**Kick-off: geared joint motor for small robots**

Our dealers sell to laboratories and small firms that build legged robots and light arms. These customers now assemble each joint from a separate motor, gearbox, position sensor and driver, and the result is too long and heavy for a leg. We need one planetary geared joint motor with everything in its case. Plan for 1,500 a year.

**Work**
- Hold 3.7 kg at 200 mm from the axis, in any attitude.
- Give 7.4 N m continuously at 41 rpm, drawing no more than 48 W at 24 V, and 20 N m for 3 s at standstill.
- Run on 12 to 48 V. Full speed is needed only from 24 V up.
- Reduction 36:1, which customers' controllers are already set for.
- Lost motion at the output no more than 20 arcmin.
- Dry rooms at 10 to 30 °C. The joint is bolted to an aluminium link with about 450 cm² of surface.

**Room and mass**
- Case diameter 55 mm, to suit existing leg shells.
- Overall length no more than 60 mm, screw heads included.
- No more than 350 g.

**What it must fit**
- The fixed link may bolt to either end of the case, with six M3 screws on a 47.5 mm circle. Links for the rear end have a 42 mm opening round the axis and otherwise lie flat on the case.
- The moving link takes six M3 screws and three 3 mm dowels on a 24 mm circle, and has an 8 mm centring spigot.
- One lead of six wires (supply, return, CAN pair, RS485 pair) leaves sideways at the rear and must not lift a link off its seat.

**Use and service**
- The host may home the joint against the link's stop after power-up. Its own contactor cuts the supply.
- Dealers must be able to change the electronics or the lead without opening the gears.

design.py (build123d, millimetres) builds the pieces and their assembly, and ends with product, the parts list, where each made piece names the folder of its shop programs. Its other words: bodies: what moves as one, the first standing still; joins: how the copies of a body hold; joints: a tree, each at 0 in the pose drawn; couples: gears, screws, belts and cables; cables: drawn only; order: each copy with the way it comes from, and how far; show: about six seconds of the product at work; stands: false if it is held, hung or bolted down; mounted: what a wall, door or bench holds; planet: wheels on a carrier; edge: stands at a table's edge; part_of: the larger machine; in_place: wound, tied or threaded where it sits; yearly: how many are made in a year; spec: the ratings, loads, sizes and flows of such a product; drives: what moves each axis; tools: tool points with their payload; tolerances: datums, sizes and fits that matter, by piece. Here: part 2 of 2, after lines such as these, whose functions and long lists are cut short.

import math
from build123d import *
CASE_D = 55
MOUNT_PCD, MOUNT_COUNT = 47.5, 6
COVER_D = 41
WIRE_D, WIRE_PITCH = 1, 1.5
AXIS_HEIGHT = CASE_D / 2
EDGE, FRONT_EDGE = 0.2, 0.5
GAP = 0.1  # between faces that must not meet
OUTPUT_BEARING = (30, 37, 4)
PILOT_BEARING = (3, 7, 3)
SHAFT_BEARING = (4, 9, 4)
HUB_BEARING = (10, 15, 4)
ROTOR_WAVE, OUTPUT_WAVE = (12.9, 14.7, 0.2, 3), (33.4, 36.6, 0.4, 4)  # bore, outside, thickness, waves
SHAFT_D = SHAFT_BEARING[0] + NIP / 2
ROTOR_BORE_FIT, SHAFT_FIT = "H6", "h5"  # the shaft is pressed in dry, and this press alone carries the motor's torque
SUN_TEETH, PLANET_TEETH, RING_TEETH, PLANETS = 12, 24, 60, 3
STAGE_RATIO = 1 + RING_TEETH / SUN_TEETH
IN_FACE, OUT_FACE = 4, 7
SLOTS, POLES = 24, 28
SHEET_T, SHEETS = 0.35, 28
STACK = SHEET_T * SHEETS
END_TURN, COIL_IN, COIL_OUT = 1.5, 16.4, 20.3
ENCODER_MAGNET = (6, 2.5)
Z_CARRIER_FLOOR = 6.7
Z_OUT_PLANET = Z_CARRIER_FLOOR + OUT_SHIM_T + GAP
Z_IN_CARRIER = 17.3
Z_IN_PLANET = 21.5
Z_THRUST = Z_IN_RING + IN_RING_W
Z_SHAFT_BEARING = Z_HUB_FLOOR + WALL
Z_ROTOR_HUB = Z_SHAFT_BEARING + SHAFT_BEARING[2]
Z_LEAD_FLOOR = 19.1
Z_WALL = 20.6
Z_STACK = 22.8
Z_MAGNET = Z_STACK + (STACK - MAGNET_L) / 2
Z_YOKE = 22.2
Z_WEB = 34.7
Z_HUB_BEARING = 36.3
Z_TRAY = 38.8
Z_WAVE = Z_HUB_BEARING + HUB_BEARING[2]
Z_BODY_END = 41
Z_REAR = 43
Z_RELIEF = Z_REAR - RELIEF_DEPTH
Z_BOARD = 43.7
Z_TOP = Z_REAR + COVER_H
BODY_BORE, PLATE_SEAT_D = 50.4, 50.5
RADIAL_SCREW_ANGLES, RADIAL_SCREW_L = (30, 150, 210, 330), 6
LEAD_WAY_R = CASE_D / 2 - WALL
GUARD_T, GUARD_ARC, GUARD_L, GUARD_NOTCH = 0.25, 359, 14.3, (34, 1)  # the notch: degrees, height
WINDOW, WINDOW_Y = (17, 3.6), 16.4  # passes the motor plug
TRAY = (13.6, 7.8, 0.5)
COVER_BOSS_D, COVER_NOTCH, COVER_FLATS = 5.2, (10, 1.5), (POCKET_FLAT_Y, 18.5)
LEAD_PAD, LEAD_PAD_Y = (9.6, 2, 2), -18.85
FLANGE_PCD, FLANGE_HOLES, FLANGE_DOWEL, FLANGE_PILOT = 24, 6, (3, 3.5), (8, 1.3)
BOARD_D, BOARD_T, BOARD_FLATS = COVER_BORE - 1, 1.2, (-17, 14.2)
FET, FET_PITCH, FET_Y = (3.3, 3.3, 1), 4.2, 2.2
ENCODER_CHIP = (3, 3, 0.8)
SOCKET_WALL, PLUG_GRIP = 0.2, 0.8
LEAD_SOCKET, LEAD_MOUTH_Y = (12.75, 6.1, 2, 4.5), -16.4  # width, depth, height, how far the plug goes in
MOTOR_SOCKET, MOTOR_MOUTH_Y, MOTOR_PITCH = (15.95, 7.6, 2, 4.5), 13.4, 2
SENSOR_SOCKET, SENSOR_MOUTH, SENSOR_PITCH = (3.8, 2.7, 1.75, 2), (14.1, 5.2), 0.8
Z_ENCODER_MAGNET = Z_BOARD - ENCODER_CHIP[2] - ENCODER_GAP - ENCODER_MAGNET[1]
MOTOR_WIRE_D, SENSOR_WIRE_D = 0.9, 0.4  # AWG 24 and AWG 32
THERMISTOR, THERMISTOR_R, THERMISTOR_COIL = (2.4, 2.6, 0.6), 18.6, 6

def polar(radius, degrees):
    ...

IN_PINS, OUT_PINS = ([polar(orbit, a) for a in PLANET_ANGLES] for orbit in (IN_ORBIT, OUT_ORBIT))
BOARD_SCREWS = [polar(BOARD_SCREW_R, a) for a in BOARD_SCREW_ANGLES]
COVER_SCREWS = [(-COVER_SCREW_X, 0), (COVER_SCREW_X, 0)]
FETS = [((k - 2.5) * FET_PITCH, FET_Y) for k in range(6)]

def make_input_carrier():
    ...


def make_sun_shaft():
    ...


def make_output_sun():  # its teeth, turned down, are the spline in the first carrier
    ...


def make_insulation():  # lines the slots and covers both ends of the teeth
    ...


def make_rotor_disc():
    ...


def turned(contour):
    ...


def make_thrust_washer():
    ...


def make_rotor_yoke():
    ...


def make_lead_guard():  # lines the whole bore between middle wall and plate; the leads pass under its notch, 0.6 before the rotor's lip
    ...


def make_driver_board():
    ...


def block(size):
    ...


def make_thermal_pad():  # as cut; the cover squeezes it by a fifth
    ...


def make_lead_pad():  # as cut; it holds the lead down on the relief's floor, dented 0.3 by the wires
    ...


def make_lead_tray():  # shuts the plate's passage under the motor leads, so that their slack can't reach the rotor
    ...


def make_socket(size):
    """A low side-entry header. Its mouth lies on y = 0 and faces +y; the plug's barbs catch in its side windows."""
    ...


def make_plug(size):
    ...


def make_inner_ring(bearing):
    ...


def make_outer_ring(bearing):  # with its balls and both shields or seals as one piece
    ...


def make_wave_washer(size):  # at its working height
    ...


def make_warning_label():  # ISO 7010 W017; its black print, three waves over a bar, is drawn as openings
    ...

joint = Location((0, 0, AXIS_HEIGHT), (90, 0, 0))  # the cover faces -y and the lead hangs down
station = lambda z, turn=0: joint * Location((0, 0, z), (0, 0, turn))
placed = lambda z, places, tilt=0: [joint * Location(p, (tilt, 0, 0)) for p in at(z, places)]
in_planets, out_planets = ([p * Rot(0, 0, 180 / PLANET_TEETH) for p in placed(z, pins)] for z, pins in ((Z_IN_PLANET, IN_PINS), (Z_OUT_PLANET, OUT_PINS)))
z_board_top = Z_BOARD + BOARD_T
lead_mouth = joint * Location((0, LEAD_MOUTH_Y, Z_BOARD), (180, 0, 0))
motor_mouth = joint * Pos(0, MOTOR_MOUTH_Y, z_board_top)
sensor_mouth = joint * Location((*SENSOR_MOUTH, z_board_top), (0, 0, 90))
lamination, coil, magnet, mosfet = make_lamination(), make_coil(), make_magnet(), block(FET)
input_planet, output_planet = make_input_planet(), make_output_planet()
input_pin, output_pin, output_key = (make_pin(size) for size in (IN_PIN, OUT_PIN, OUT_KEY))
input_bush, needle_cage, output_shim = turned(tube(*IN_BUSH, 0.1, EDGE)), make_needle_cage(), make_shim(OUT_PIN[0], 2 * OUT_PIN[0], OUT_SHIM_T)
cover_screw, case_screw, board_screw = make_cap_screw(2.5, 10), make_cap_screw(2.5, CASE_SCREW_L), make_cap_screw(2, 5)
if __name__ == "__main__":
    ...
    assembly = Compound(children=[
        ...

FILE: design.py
        station(Z_CARRIER_FLOOR - PILOT_BEARING[2]) * make_inner_ring(PILOT_BEARING),  # Pilot bearing inner ring-1
        joint * make_output_sun(),  # Output sun gear-1
        station(Z_IN_CARRIER) * make_input_carrier(),  # Input carrier-1
        *[p * input_pin for p in placed(Z_IN_CARRIER, IN_PINS)],  # Input planet pin
        *[p * input_planet for p in in_planets],  # Input planet
        *[p * Pos(0, 0, EDGE) * input_bush for p in in_planets],  # Input planet bush
        station(Z_THRUST) * make_thrust_washer(),  # Thrust washer-1
        *[station(Z_STACK + k * SHEET_T) * lamination for k in range(SHEETS)],  # Stator lamination
        station(Z_STACK + STACK / 2) * make_insulation(),  # Stator insulation-1
        *[station(Z_STACK + STACK / 2, k * 360 / SLOTS) * coil for k in range(SLOTS)],  # Stator coil
        station(Z_STACK - END_TURN - THERMISTOR[2], (THERMISTOR_COIL - 1) * 360 / SLOTS) * Pos(THERMISTOR_R, 0) * block(THERMISTOR),  # Thermistor-1
        station(Z_WALL, 90 - GUARD_ARC / 2) * make_lead_guard(),  # Lead guard-1
        joint * Pos(0, WINDOW_Y + (TRAY[1] - WINDOW[1]) / 2 + GAP, Z_TRAY) * make_lead_tray(),  # Lead tray-1
        joint * make_sun_shaft(),  # Sun gear shaft-1
        joint * make_rotor_disc(),  # Rotor disc-1
        station(Z_YOKE) * make_rotor_yoke(),  # Rotor yoke-1
        *[station(Z_MAGNET, k * 360 / POLES) * magnet for k in range(POLES)],  # Rotor magnet
        station(Z_ENCODER_MAGNET) * turned([(0, 0), (ENCODER_MAGNET[0], 0, EDGE), (*ENCODER_MAGNET, EDGE), (0, ENCODER_MAGNET[1])]),  # Encoder magnet-1
        station(Z_SHAFT_BEARING) * make_outer_ring(SHAFT_BEARING),  # Shaft bearing outer ring-1
        station(Z_SHAFT_BEARING) * make_inner_ring(SHAFT_BEARING),  # Shaft bearing inner ring-1
        station(Z_HUB_BEARING) * make_outer_ring(HUB_BEARING),  # Hub bearing outer ring-1
        station(Z_HUB_BEARING) * make_inner_ring(HUB_BEARING),  # Hub bearing inner ring-1
        station(Z_WAVE) * make_wave_washer(ROTOR_WAVE),  # Wave washer-1
        station(Z_BOARD) * make_driver_board(),  # Driver board-1
        *[p * board_screw for p in placed(z_board_top, BOARD_SCREWS)],  # Board screw
        *[p * mosfet for p in placed(z_board_top, FETS)],  # MOSFET
        station(Z_BOARD - ENCODER_CHIP[2]) * block(ENCODER_CHIP),  # Encoder chip-1
        lead_mouth * make_socket(LEAD_SOCKET),  # Lead socket-1
        lead_mouth * make_plug(LEAD_SOCKET),  # Lead plug-1
        motor_mouth * make_socket(MOTOR_SOCKET),  # Motor socket-1
        motor_mouth * make_plug(MOTOR_SOCKET),  # Motor plug-1
        sensor_mouth * make_socket(SENSOR_SOCKET),  # Sensor socket-1
        sensor_mouth * make_plug(SENSOR_SOCKET),  # Sensor plug-1
        joint * Pos(0, FET_Y, z_board_top + FET[2]) * make_thermal_pad(),  # Thermal pad-1
        joint * Pos(0, LEAD_PAD_Y, Z_REAR + COVER_NOTCH[1] - LEAD_PAD[2]) * make_lead_pad(),  # Lead pad-1
        station(Z_TOP) * make_warning_label(),  # Warning label-1
    ])


# ---- The product
def world(x, y, z):
    return [x, -z, y + AXIS_HEIGHT]


def way(x, y, z):
    return [x, -z, y]


def copies(name, count, first=1):
    return [f"{name}-{k}" for k in range(first, first + count)]


def made(folder, material, finish):
    return {"folder": folder, "material": material, "finish": finish}


def bought(name, material, finish, grams, **more):
    return {"bought": name, "material": material, "finish": finish, "grams": grams, **more}


def ball_bearing(name, number, size, grams):
    sold_as = f"ball bearing {number}, {size[0]} x {size[1]} x {size[2]}"
    return {f"{name} {ring} ring": bought(sold_as, "bearing steel", "ground steel", round(share * grams, 2)) for ring, share in (("outer", 0.62), ("inner", 0.38))}


def put(names, side=None, travel=45):
    names = [names] if isinstance(names, str) else names
    return {"put": names, "from": side, "travel": travel} if side else {"put": names}


def rings(name, k=1):
    return [f"{name} outer ring-{k}", f"{name} inner ring-{k}"]


def lined(stage, bearing):
    """Each planet of a stage takes its bush or needle cage, aside."""
    return [{"group": f"{stage} planet {k}", "steps": [put(f"{stage} planet-{k}"), put(f"{bearing}-{k}", REARWARD, 10)]} for k in range(1, PLANETS + 1)]


def lead_wire(k, colour, hang):
    """From the plug down to the relief's floor and along it; hang lists (x, y, drop) as the wire falls."""
    x, z = (k - 2.5) * WIRE_PITCH, Z_RELIEF + WIRE_D / 2
    points = [(x, LEAD_MOUTH_Y - PLUG_GRIP, Z_BOARD - LEAD_SOCKET[2] / 2), (x, -COVER_D / 2, z), *[(u, v, z - drop) for u, v, drop in hang]]
    ways = [(0, -1, 0)] * 2 + [tuple(Vector(b) - Vector(a)) for a, b in zip(points[1:], points[3:] + points[-1:])]
    ways[2] = (*ways[2][:2], 0)
    return {"d": WIRE_D, "finish": f"{colour} plastic", "through": [["case", world(*p), way(*Vector(w).normalized())] for p, w in zip(points, ways)]}


def bent_wire(d, colour, path):
    """A wire along the path, bent at three diameters in every corner."""
    points = [Vector(p) for p in path]
    ways = [(b - a).normalized() for a, b in zip(points, points[1:])]
    through = [(points[0], ways[0])]
    for corner, before, after in zip(points[1:], ways, ways[1:]):
        lead = 3 * d * math.tan(math.radians(before.get_angle(after)) / 2)
        through += [(corner - before * lead, before), (corner + after * lead, after)]
    through += [(points[-1], ways[-1])] * ((points[-1] - through[-1][0]).length > GAP)
    return {"d": d, "finish": f"{colour} plastic", "through": [["case", world(*p), way(*w)] for p, w in through]}


def up_the_groove(x, d, y_floor, y_rise):
    """Along the groove's floor, up behind the guard, and in over the tray. The leads are potted in the groove."""
    y_wall, low, over = math.sqrt(((LEAD_WAY_R + BODY_BORE / 2) / 2) ** 2 - x * x), Z_LEAD_FLOOR + d / 2, Z_TRAY + TRAY[2] + d / 2
    return [(x, y_floor, low), (x, y_wall, low), (x, y_wall, over), (x, y_rise, over)]


def phase_wire(k, colour):
    x, z_plug, y_plug = (2.5 - k) * MOTOR_PITCH, Z_BOARD + BOARD_T + MOTOR_SOCKET[2] / 2, MOTOR_MOUTH_Y + PLUG_GRIP
    y_coil, y_rise = math.sqrt(COIL_OUT ** 2 - x * x), y_plug + 3 * MOTOR_WIRE_D
    return bent_wire(MOTOR_WIRE_D, colour, [(x, y_coil, Z_STACK - END_TURN - MOTOR_WIRE_D / 2), *up_the_groove(x, MOTOR_WIRE_D, y_coil + 1.8, y_rise),
                                            (x, y_rise, z_plug), (x, y_plug, z_plug)])


def sensor_wire(k):
    """Beside the phase leads, then past the motor socket to its own plug."""
    step = k * (SENSOR_WIRE_D + 0.05)
    x, x_past, y_rise, y_pin = 5.75 + step, 8.9 + step, 15.9, SENSOR_MOUTH[1] + (k - 0.5) * SENSOR_PITCH
    z_start, z_across, z_plug = Z_STACK - END_TURN - THERMISTOR[2] / 2, Z_REAR - step, Z_BOARD + BOARD_T + SENSOR_SOCKET[2] / 2
    return bent_wire(SENSOR_WIRE_D, "white", [
        (x, 18.9, z_start), (x, COIL_OUT, z_start), *up_the_groove(x, SENSOR_WIRE_D, 22, y_rise), (x, y_rise, z_across), (x_past, y_rise, z_across),
        (x_past, y_rise, z_plug), (x_past, y_pin, z_plug), (SENSOR_MOUTH[0] - PLUG_GRIP, y_pin, z_plug)])


AXIS = way(0, 0, 1)
REARWARD, FORWARD = AXIS, way(0, 0, -1)
ALUMINIUM, STRONG_ALUMINIUM, GEAR_STEEL, RING_STEEL = "aluminium 6061-T6", "aluminium 7075-T6", "case-hardening steel 16MnCr5", "alloy steel 42CrMo4"
BLACK = "#2b2d32 anodised, matt"
STAGES = (("Input", "first carrier", IN_PINS, Z_IN_PLANET + IN_FACE / 2), ("Output", "output", OUT_PINS, Z_OUT_PLANET + OUT_FACE / 2))
EACH = range(1, PLANETS + 1)
LOCKED = (("Case screw", MOUNT_COUNT, "Body-1"), ("Carrier screw", PLANETS, "Output carrier-1"), ("Plate screw", len(RADIAL_SCREW_ANGLES), "Rear plate-1"),
          ("Board screw", len(BOARD_SCREWS), "Rear plate-1"), ("Cover screw", len(COVER_SCREWS), "Rear plate-1"))
PLANET_RATIO = -RING_TEETH / PLANET_TEETH  # a planet on its pin, for one turn of its carrier
LEAD = {  # the six wires as they hang: (x, y, drop)
    "red": [(-4.3, -26.7, 0), (-5.5, -33.5, 0), (-5.7, -37.5, 0), (-3.8, -41.5, 0.2)],
    "black": [(-3, -26.7, 0), (-4.1, -33, 0.5), (-4.1, -37, 1), (-3, -41.5, 1.3)],
    "yellow": [(-1.6, -26.7, 0), (-3.4, -33, -0.8), (-4.1, -37, -1), (-3.4, -41.5, -1)],
    "green": [(-0.3, -26.7, 0), (-2.6, -33, 0), (-3.4, -37, 0.1), (-2.7, -41.5, 0.2)],
    "blue": [(1, -26.7, 0), (-1.8, -32.5, 0.7), (-2.8, -37, 1.2), (-1.8, -41.5, 1.2)],
    "white": [(2.1, -26.7, 0), (-1.2, -33, -0.7), (-2.7, -37, -1), (-2.3, -41.5, -1)]}

product = {
    "name": "Planetary joint actuator, 55 mm, 36:1",
    "yearly": 1500,
    "pieces": {
        "Body": made("body", ALUMINIUM, "aluminium"),
        "Front housing": made("front_housing", ALUMINIUM, BLACK),
        "Rear plate": made("rear_plate", ALUMINIUM, BLACK),
        "Cover": made("cover", ALUMINIUM, BLACK),
        "Output carrier": made("output_carrier", STRONG_ALUMINIUM, "aluminium"),
        "Carrier back plate": made("back_plate", STRONG_ALUMINIUM, "aluminium"),
        "Output ring gear": made("output_ring", RING_STEEL, "steel"),
        "Input ring gear": made("input_ring", RING_STEEL, "steel"),
        "Output planet": made("output_planet", GEAR_STEEL, "steel"),
        "Input planet": made("input_planet", GEAR_STEEL, "steel"),
        "Output sun gear": made("output_sun", GEAR_STEEL, "steel"),
        "Sun gear shaft": made("sun_shaft", GEAR_STEEL, "steel"),
        "Input carrier": made("input_carrier", RING_STEEL, "steel"),
        "Thrust washer": made("thrust_washer", "spring steel", "bright steel"),
        "Stator lamination": made("lamination", "electrical steel M270-35A", "steel"),
        "Rotor disc": made("rotor_disc", STRONG_ALUMINIUM, BLACK),
        "Rotor yoke": made("rotor_yoke", "mild steel S235", "blackened steel"),
        "Lead guard": made("lead_guard", "PET", "white plastic"),
        "Lead tray": made("lead_tray", "PET", "white plastic"),
        "Driver board": made("driver_board", "FR4", "green plastic"),
        "Thermal pad": made("thermal_pad", "silicone", "light blue rubber"),
        "Lead pad": made("lead_pad", "silicone", "black rubber"),
        "Bearing shim": made("bearing_shim", "stainless steel 304", "stainless steel"),
        "Stator insulation": bought("epoxy resin coating powder, class F, 0.15 thick", "epoxy resin", "green plastic", 0.9),
        "Stator coil": bought("enamelled copper winding wire 0.4 mm, class 180, 18 turns", "copper", "copper", 0.6),
        "Rotor magnet": bought("neodymium arc magnet N42SH, 10 x 4 x 1.5, nickel plated", "neodymium", "nickel", 0.44),
        "Encoder magnet": bought("neodymium disc magnet 6 x 2.5, magnetised across its diameter", "neodymium", "nickel", 0.53),
        "Thermistor": bought("thin-film NTC thermistor 10k", "epoxy", "black plastic", 0.02),
        "MOSFET": bought("MOSFET CSD19537Q3, 100 V, 13 mohm", "epoxy", "black plastic", 0.03),
        "Encoder chip": bought("magnetic angle sensor MT6701QT, 14 bit", "epoxy", "black plastic", 0.02),
        "Lead socket": bought("Pico-Lock header, 6 ways, pitch 1.5, 3 A", "PA6", "black plastic", 0.2),
        "Lead plug": bought("Pico-Lock crimp plug, 6 ways, pitch 1.5, 3 A", "PA6", "black plastic", 0.15),
        "Motor socket": bought("Pico-Lock header, 6 ways, pitch 2, 4.5 A a way with AWG 24", "PA6", "black plastic", 0.3),
        "Motor plug": bought("Pico-Lock crimp plug, 6 ways, pitch 2, 4.5 A a way with AWG 24", "PA6", "black plastic", 0.2),
        "Sensor socket": bought("SUR header, 2 ways, pitch 0.8, 0.5 A", "PA6", "white plastic", 0.03),
        "Sensor plug": bought("SUR plug for AWG 32, 2 ways, pitch 0.8, 0.5 A", "PA6", "white plastic", 0.02),
        "Warning label": bought("self-adhesive polyester label ISO 7010 W017, hot surface, side 25", "PET", "yellow plastic", 0.03),
        **ball_bearing("Output bearing", "6706-2RS C4", OUTPUT_BEARING, 7.6),
        **ball_bearing("Pilot bearing", "683ZZ", PILOT_BEARING, 0.45),
        **ball_bearing("Shaft bearing", "684ZZ", SHAFT_BEARING, 1),
        **ball_bearing("Hub bearing", "6700ZZ C3", HUB_BEARING, 1.9),
        "Wave washer": bought("wave spring washer for bearing 6700, 14.7 x 12.9 x 0.2, free height 1.1, 10 N at 0.6", "spring steel", "bright steel", 0.05, flexible=True),
        "Output wave washer": bought("wave spring washer for bearing 6706, 36.6 x 33.4 x 0.4, free height 1.5, 50 N at 0.6", "spring steel", "bright steel", 0.55, flexible=True),
        "Output planet pin": bought("hardened needle roller 4 x 15.8 G2, steel, DIN 5402", "hardened steel, 60 HRC", "ground steel", 1.55),
        "Input planet pin": bought("hardened ground pin 2.97 x 7.8, steel, within 0.002, sold in steps of 0.01", "hardened steel, 60 HRC", "ground steel", 0.42),
        "Needle cage": bought("needle roller bearing, cage assembly K 4 x 7 x 7", "bearing steel 100Cr6 needles in a PA66 cage", "bright steel", 0.6),
        "Input planet bush": bought("wrapped composite bush 3 x 4.5 x 3", "mild steel strip with sintered bronze and PTFE lining", "bronze", 0.2),
        "Output shim": bought("shim ring 4 x 8 x 0.3, steel, DIN 988", "steel strip, cold rolled", "steel", 0.09),
        "Output ring pin": {"bought": "ISO2338 2x16"},
        "Cover screw": {"bought": "ISO4762 M2.5x10", "finish": "blackened steel"},
        "Case screw": {"bought": "ISO4762 M2.5x16", "finish": "blackened steel"},
        "Board screw": {"bought": "ISO4762 M2x5", "finish": "blackened steel"},
        "Plate screw": {"bought": "ISO10642 M2.5x6", "finish": "blackened steel"},
        "Carrier screw": {"bought": "ISO10642 M2.5x8", "finish": "blackened steel"},
    },
    "bodies": {
        "case": ["Body-1"],
        "output": ["Output carrier-1", "Carrier back plate-1", *copies("Carrier screw", PLANETS), *copies("Output planet pin", PLANETS),
                   *copies("Output shim", 2 * PLANETS), *copies("Output bearing inner ring", 2), "Pilot bearing outer ring-1"],
        "first carrier": ["Input carrier-1", "Output sun gear-1", *copies("Input planet pin", PLANETS), "Pilot bearing inner ring-1"],
        "rotor": ["Sun gear shaft-1", "Rotor disc-1", "Rotor yoke-1", *copies("Rotor magnet", POLES), "Encoder magnet-1",
                  "Shaft bearing inner ring-1", "Hub bearing inner ring-1"],
        **{f"input planet {k}": [f"Input planet-{k}", f"Input planet bush-{k}"] for k in EACH},
        **{f"output planet {k}": [f"Output planet-{k}", f"Needle cage-{k}"] for k in EACH},
    },
    "joins": [
        ["Output ring gear-1", "Front housing-1", "press"], ["Input ring gear-1", "Body-1", "glue"],
        *[[f"Output ring pin-{k}", half, join] for k in EACH for half, join in (("Front housing-1", "press"), ("Output ring gear-1", "glue"))],
        ["Output bearing inner ring-1", "Output carrier-1", "press"],
        ["Output bearing inner ring-2", "Carrier back plate-1", "glue"],  # oil-tolerant anaerobic retaining compound, good to 150 C
        ["Pilot bearing outer ring-1", "Output carrier-1", "press"], ["Output sun gear-1", "Input carrier-1", "press"],
        *[[f"Output planet pin-{k}", "Output carrier-1", "press"] for k in EACH],
        *[[f"Input planet pin-{k}", "Input carrier-1", join] for k in EACH for join in ("press", "glue")],  # a light press, with retaining compound
        *[[f"Input planet bush-{k}", f"Input planet-{k}", "press"] for k in EACH],
        *[[f"Stator lamination-{k}", f"Stator lamination-{k + 1}", "glue"] for k in range(1, SHEETS)],  # the strip's bonding varnish, baked on a keyed mandrel
        *[[sheet, "Body-1", "glue"] for sheet in copies("Stator lamination", SHEETS)],
        *[["Stator insulation-1", sheet, "glue"] for sheet in ("Stator lamination-1", f"Stator lamination-{SHEETS}")],  # fused to every sheet
        *[[coil, "Stator insulation-1", "glue"] for coil in copies("Stator coil", SLOTS)],  # wound tight and varnished
        ["Thermistor-1", f"Stator coil-{THERMISTOR_COIL}", "glue"], ["Lead guard-1", "Body-1", "glue"],
        ["Sun gear shaft-1", "Rotor disc-1", "press"], ["Encoder magnet-1", "Rotor disc-1", "glue"],
        ["Rotor yoke-1", "Rotor disc-1", "press"], ["Rotor yoke-1", "Rotor disc-1", "glue"],
        *[[magnet, seat, "glue"] for magnet in copies("Rotor magnet", POLES) for seat in ("Rotor yoke-1", "Rotor disc-1")],
        ["Shaft bearing inner ring-1", "Sun gear shaft-1", "press"], ["Hub bearing inner ring-1", "Rotor disc-1", "press"],
        *[[part, "Driver board-1", "solder"] for part in (*copies("MOSFET", len(FETS)), "Encoder chip-1", "Lead socket-1", "Motor socket-1", "Sensor socket-1")],
        *[[f"{name} plug-1", f"{name} socket-1", "snap"] for name in ("Lead", "Motor", "Sensor")],
        *[[part, "Cover-1", "glue"] for part in ("Thermal pad-1", "Lead pad-1", "Warning label-1")], ["Lead tray-1", "Rear plate-1", "glue"],  # self-adhesive backs
        *[[screw, threaded, "glue"] for name, count, threaded in LOCKED for screw in copies(name, count)],  # thread locker that a key undoes
    ],
    "joints": [
        {"name": "output", "type": "hinge", "on": "case", "moves": "output", "at": world(0, 0, Z_CARRIER_FLOOR), "axis": AXIS},
        {"name": "first carrier", "type": "hinge", "on": "case", "moves": "first carrier", "at": world(0, 0, Z_IN_CARRIER), "axis": AXIS},
        {"name": "rotor", "type": "hinge", "on": "case", "moves": "rotor", "at": world(0, 0, Z_ROTOR_HUB), "axis": AXIS},
        *[{"name": f"{stage.lower()} planet {k}", "type": "hinge", "on": carrier, "moves": f"{stage.lower()} planet {k}", "at": world(*pins[k - 1], z), "axis": AXIS}
          for stage, carrier, pins, z in STAGES for k in EACH],
    ],
    "couples": [
        *[{"follows": f"{stage.lower()} planet {k}", "drive": carrier, "ratio": PLANET_RATIO, "between": [f"{stage} planet-{k}", f"{stage} ring gear-1"], "planet": True}
          for stage, carrier, *_ in STAGES for k in EACH],
        {"follows": "first carrier", "drive": "output", "ratio": STAGE_RATIO, "between": ["Output sun gear-1", "Output planet-1"], "planet": True},
        {"follows": "rotor", "drive": "first carrier", "ratio": STAGE_RATIO, "between": ["Sun gear shaft-1", "Input planet-1"], "planet": True},
    ],
    # 0.092 N m per ampere of peak phase current x 36 = 3.3 N m/A, of which the gears pass 85%: 2 A rms gives the rated torque,
    # 5.3 A rms (7.5 A peak, for 3 s) the stall torque. At 24 V it runs 41 rpm loaded and 60 rpm free. On a higher supply the firmware caps it at 60 rpm.
    "drives": [{"joint": "output", "by": ["Stator lamination-1", "Rotor yoke-1"], "rated": 7.4, "peak": 20, "speed": 246, "brake": False}],
    "tools": [{"on": "Output carrier-1", "at": world(0, 0, 0), "payload_kg": 3.7}],
    # Supply: 12 to 48 V (24 V nominal, 2 A rated) from the robot's fused rail, contactor and braking clamp, on the red and black wires.
    #   The controller holds it to 3 A, which the lead and its plug bear.
    #   The robot's stop button opens that contactor; the joint has no brake and no stop input of its own.
    #   Closing it on 48 V rings the ten 4.7 uF ceramics up to 90 V, where a 600 W clamp holds them; only 100 V parts lie on that rail.
    # 3.3 V, 0.15 A: the board's step-down converter; it feeds the controller, the encoder and both transceivers.
    # Gate supply: the gate driver's own regulator and charge pump. Converter and gate driver each draw through an RC filter, which the ringing doesn't pass.
    # Motor: six 100 V MOSFETs and three Kelvin-sensed 3 milliohm shunts. At stall one phase carries 7.5 A steadily, through two ways of the
    #   motor plug and two PTFE leads of 0.24 mm2 (9 A together). The controller's comparators trip at 9 A, the gate driver at 16 A cold and 10 A hot.
    # Thermistor: two AWG 32 leads and a plug of its own, to an analogue input.
    # Encoder: on the board, over the rotor's magnet. Its reading repeats every 10 degrees of output, so after power-up the host
    #   homes the joint, at low current, against its link's stop; from there the controller counts the turns.
    # Host: CAN on the yellow and green wires, RS485 on the blue and white ones.
    "cables": [
        *[lead_wire(k, colour, hang) for k, (colour, hang) in enumerate(LEAD.items())],
        *[phase_wire(k, colour) for k, colour in enumerate(("black", "black", "yellow", "yellow", "red", "red"))],
        *[sensor_wire(k) for k in range(2)],
    ],
    "order": [
        put("Body-1"), put("Thrust washer-1", FORWARD), put("Input ring gear-1", FORWARD),
        {"group": "stator", "steps": [
            put("Stator lamination-1"), *[put(sheet, REARWARD, 5) for sheet in copies("Stator lamination", SHEETS - 1, 2)],
            {"put": ["Stator insulation-1"], "in_place": "poured"},  # sprayed on the stack as powder and cured
            *[{"put": [coil], "in_place": "wound"} for coil in copies("Stator coil", SLOTS)], put("Thermistor-1", FORWARD, 5)]},
        put("@stator", REARWARD), put("Lead guard-1", REARWARD),
        {"group": "first stage", "steps": [
            put("Input carrier-1"), put("Output sun gear-1", FORWARD, 20), put(copies("Input planet pin", PLANETS), REARWARD, 10),
            *lined("Input", "Input planet bush"), *[put(f"@Input planet {k}", REARWARD, 10) for k in EACH]]},
        put("@first stage", FORWARD),  # both stages go in greased, with 1.5 g in all
        {"group": "output stage", "steps": [
            put("Front housing-1"), put(copies("Output ring pin", PLANETS), REARWARD, 20), put("Bearing shim-1", REARWARD, 20),
            put("Output ring gear-1", REARWARD, 20), put("Output wave washer-1", FORWARD, 10),
            {"group": "output carrier", "steps": [
                put("Output carrier-1"), put(rings("Output bearing"), REARWARD, 20), put(rings("Pilot bearing"), REARWARD, 20),
                put(copies("Output planet pin", PLANETS), REARWARD, 20), put(copies("Output shim", PLANETS), REARWARD, 20)]},
            put("@output carrier", FORWARD, 25), *lined("Output", "Needle cage"), *[put(f"@Output planet {k}", REARWARD, 20) for k in EACH],
            put(copies("Output shim", PLANETS, PLANETS + 1), REARWARD, 10),
            {"group": "back plate", "steps": [put("Carrier back plate-1"), put(rings("Output bearing", 2), FORWARD, 10)]},
            put("@back plate", REARWARD, 10), put(copies("Carrier screw", PLANETS), REARWARD, 15)]},
        put("@output stage", FORWARD), put(copies("Case screw", MOUNT_COUNT), FORWARD, 25),
        {"group": "rotor", "steps": [
            put("Rotor disc-1"), put("Rotor yoke-1", FORWARD, 15), put(copies("Rotor magnet", POLES), FORWARD, 15),
            {"group": "shaft", "steps": [put("Sun gear shaft-1"), put(rings("Shaft bearing"), REARWARD, 15)]},
            put("@shaft", FORWARD, 20), put(rings("Hub bearing"), REARWARD, 10), put("Encoder magnet-1", REARWARD, 10)]},
        put("@rotor", REARWARD), put("Wave washer-1", REARWARD, 10), put("Rear plate-1", REARWARD, 15),
        *[put(screw, way(*polar(1, a), 0), 10) for screw, a in zip(copies("Plate screw", len(RADIAL_SCREW_ANGLES)), RADIAL_SCREW_ANGLES)],
        put("Lead tray-1", REARWARD, 10),
        {"group": "driver", "steps": [
            put("Driver board-1"), put([*copies("MOSFET", len(FETS)), "Motor socket-1", "Sensor socket-1"], REARWARD, 5),
            put(["Encoder chip-1", "Lead socket-1"], FORWARD, 5), put("Lead plug-1", way(0, -1, 0), 8)]},
        put("@driver", REARWARD, 10), put(copies("Board screw", len(BOARD_SCREWS)), REARWARD, 10), put("Motor plug-1", way(0, 1, 0), 15),
        {"put": ["Sensor plug-1"], "path": [way(-SENSOR_SOCKET[3] - EDGE, 0, 0), way(0, 0, 10)]},
        {"group": "cover", "steps": [put("Cover-1"), put(["Thermal pad-1", "Lead pad-1"], FORWARD, 10), put("Warning label-1", REARWARD, 10)]},
        put("@cover", REARWARD, 10), put(copies("Cover screw", len(COVER_SCREWS)), REARWARD, 15),
    ],
    "show": [{"move": {"output": 60}, "seconds": 1}, {"move": {"output": -60}, "seconds": 1.2}, {"move": {"output": 0}, "seconds": 0.8},
             {"move": {"output": 360}, "seconds": 3, "steady": True}],
    "tolerances": {
        "Rotor disc": {"features": [{"at": [0, 0, Z_WEB], "size": ROTOR_BORE_FIT}]},
        "Sun gear shaft": {"features": [{"at": [SHAFT_D / 2, 0, Z_WEB], "size": SHAFT_FIT}]},
    },
    "stands": False,
    "mounted": ["Front housing-1"],
    "edge": [0, -1, Z_BODY_END],
    "part_of": "legged robot",
    "spec": {
        "size": [CASE_D, 51, CASE_D], "grams": 310, "volts": 24, "watts": 48,
        "mates": [["Rear plate-1", f"PCD {MOUNT_PCD}"], ["Front housing-1", f"PCD {MOUNT_PCD}"], ["Output carrier-1", f"PCD {FLANGE_PCD}"]],
        "loads": [{"joint": "output", "newton_metres": 20}],
    },
}
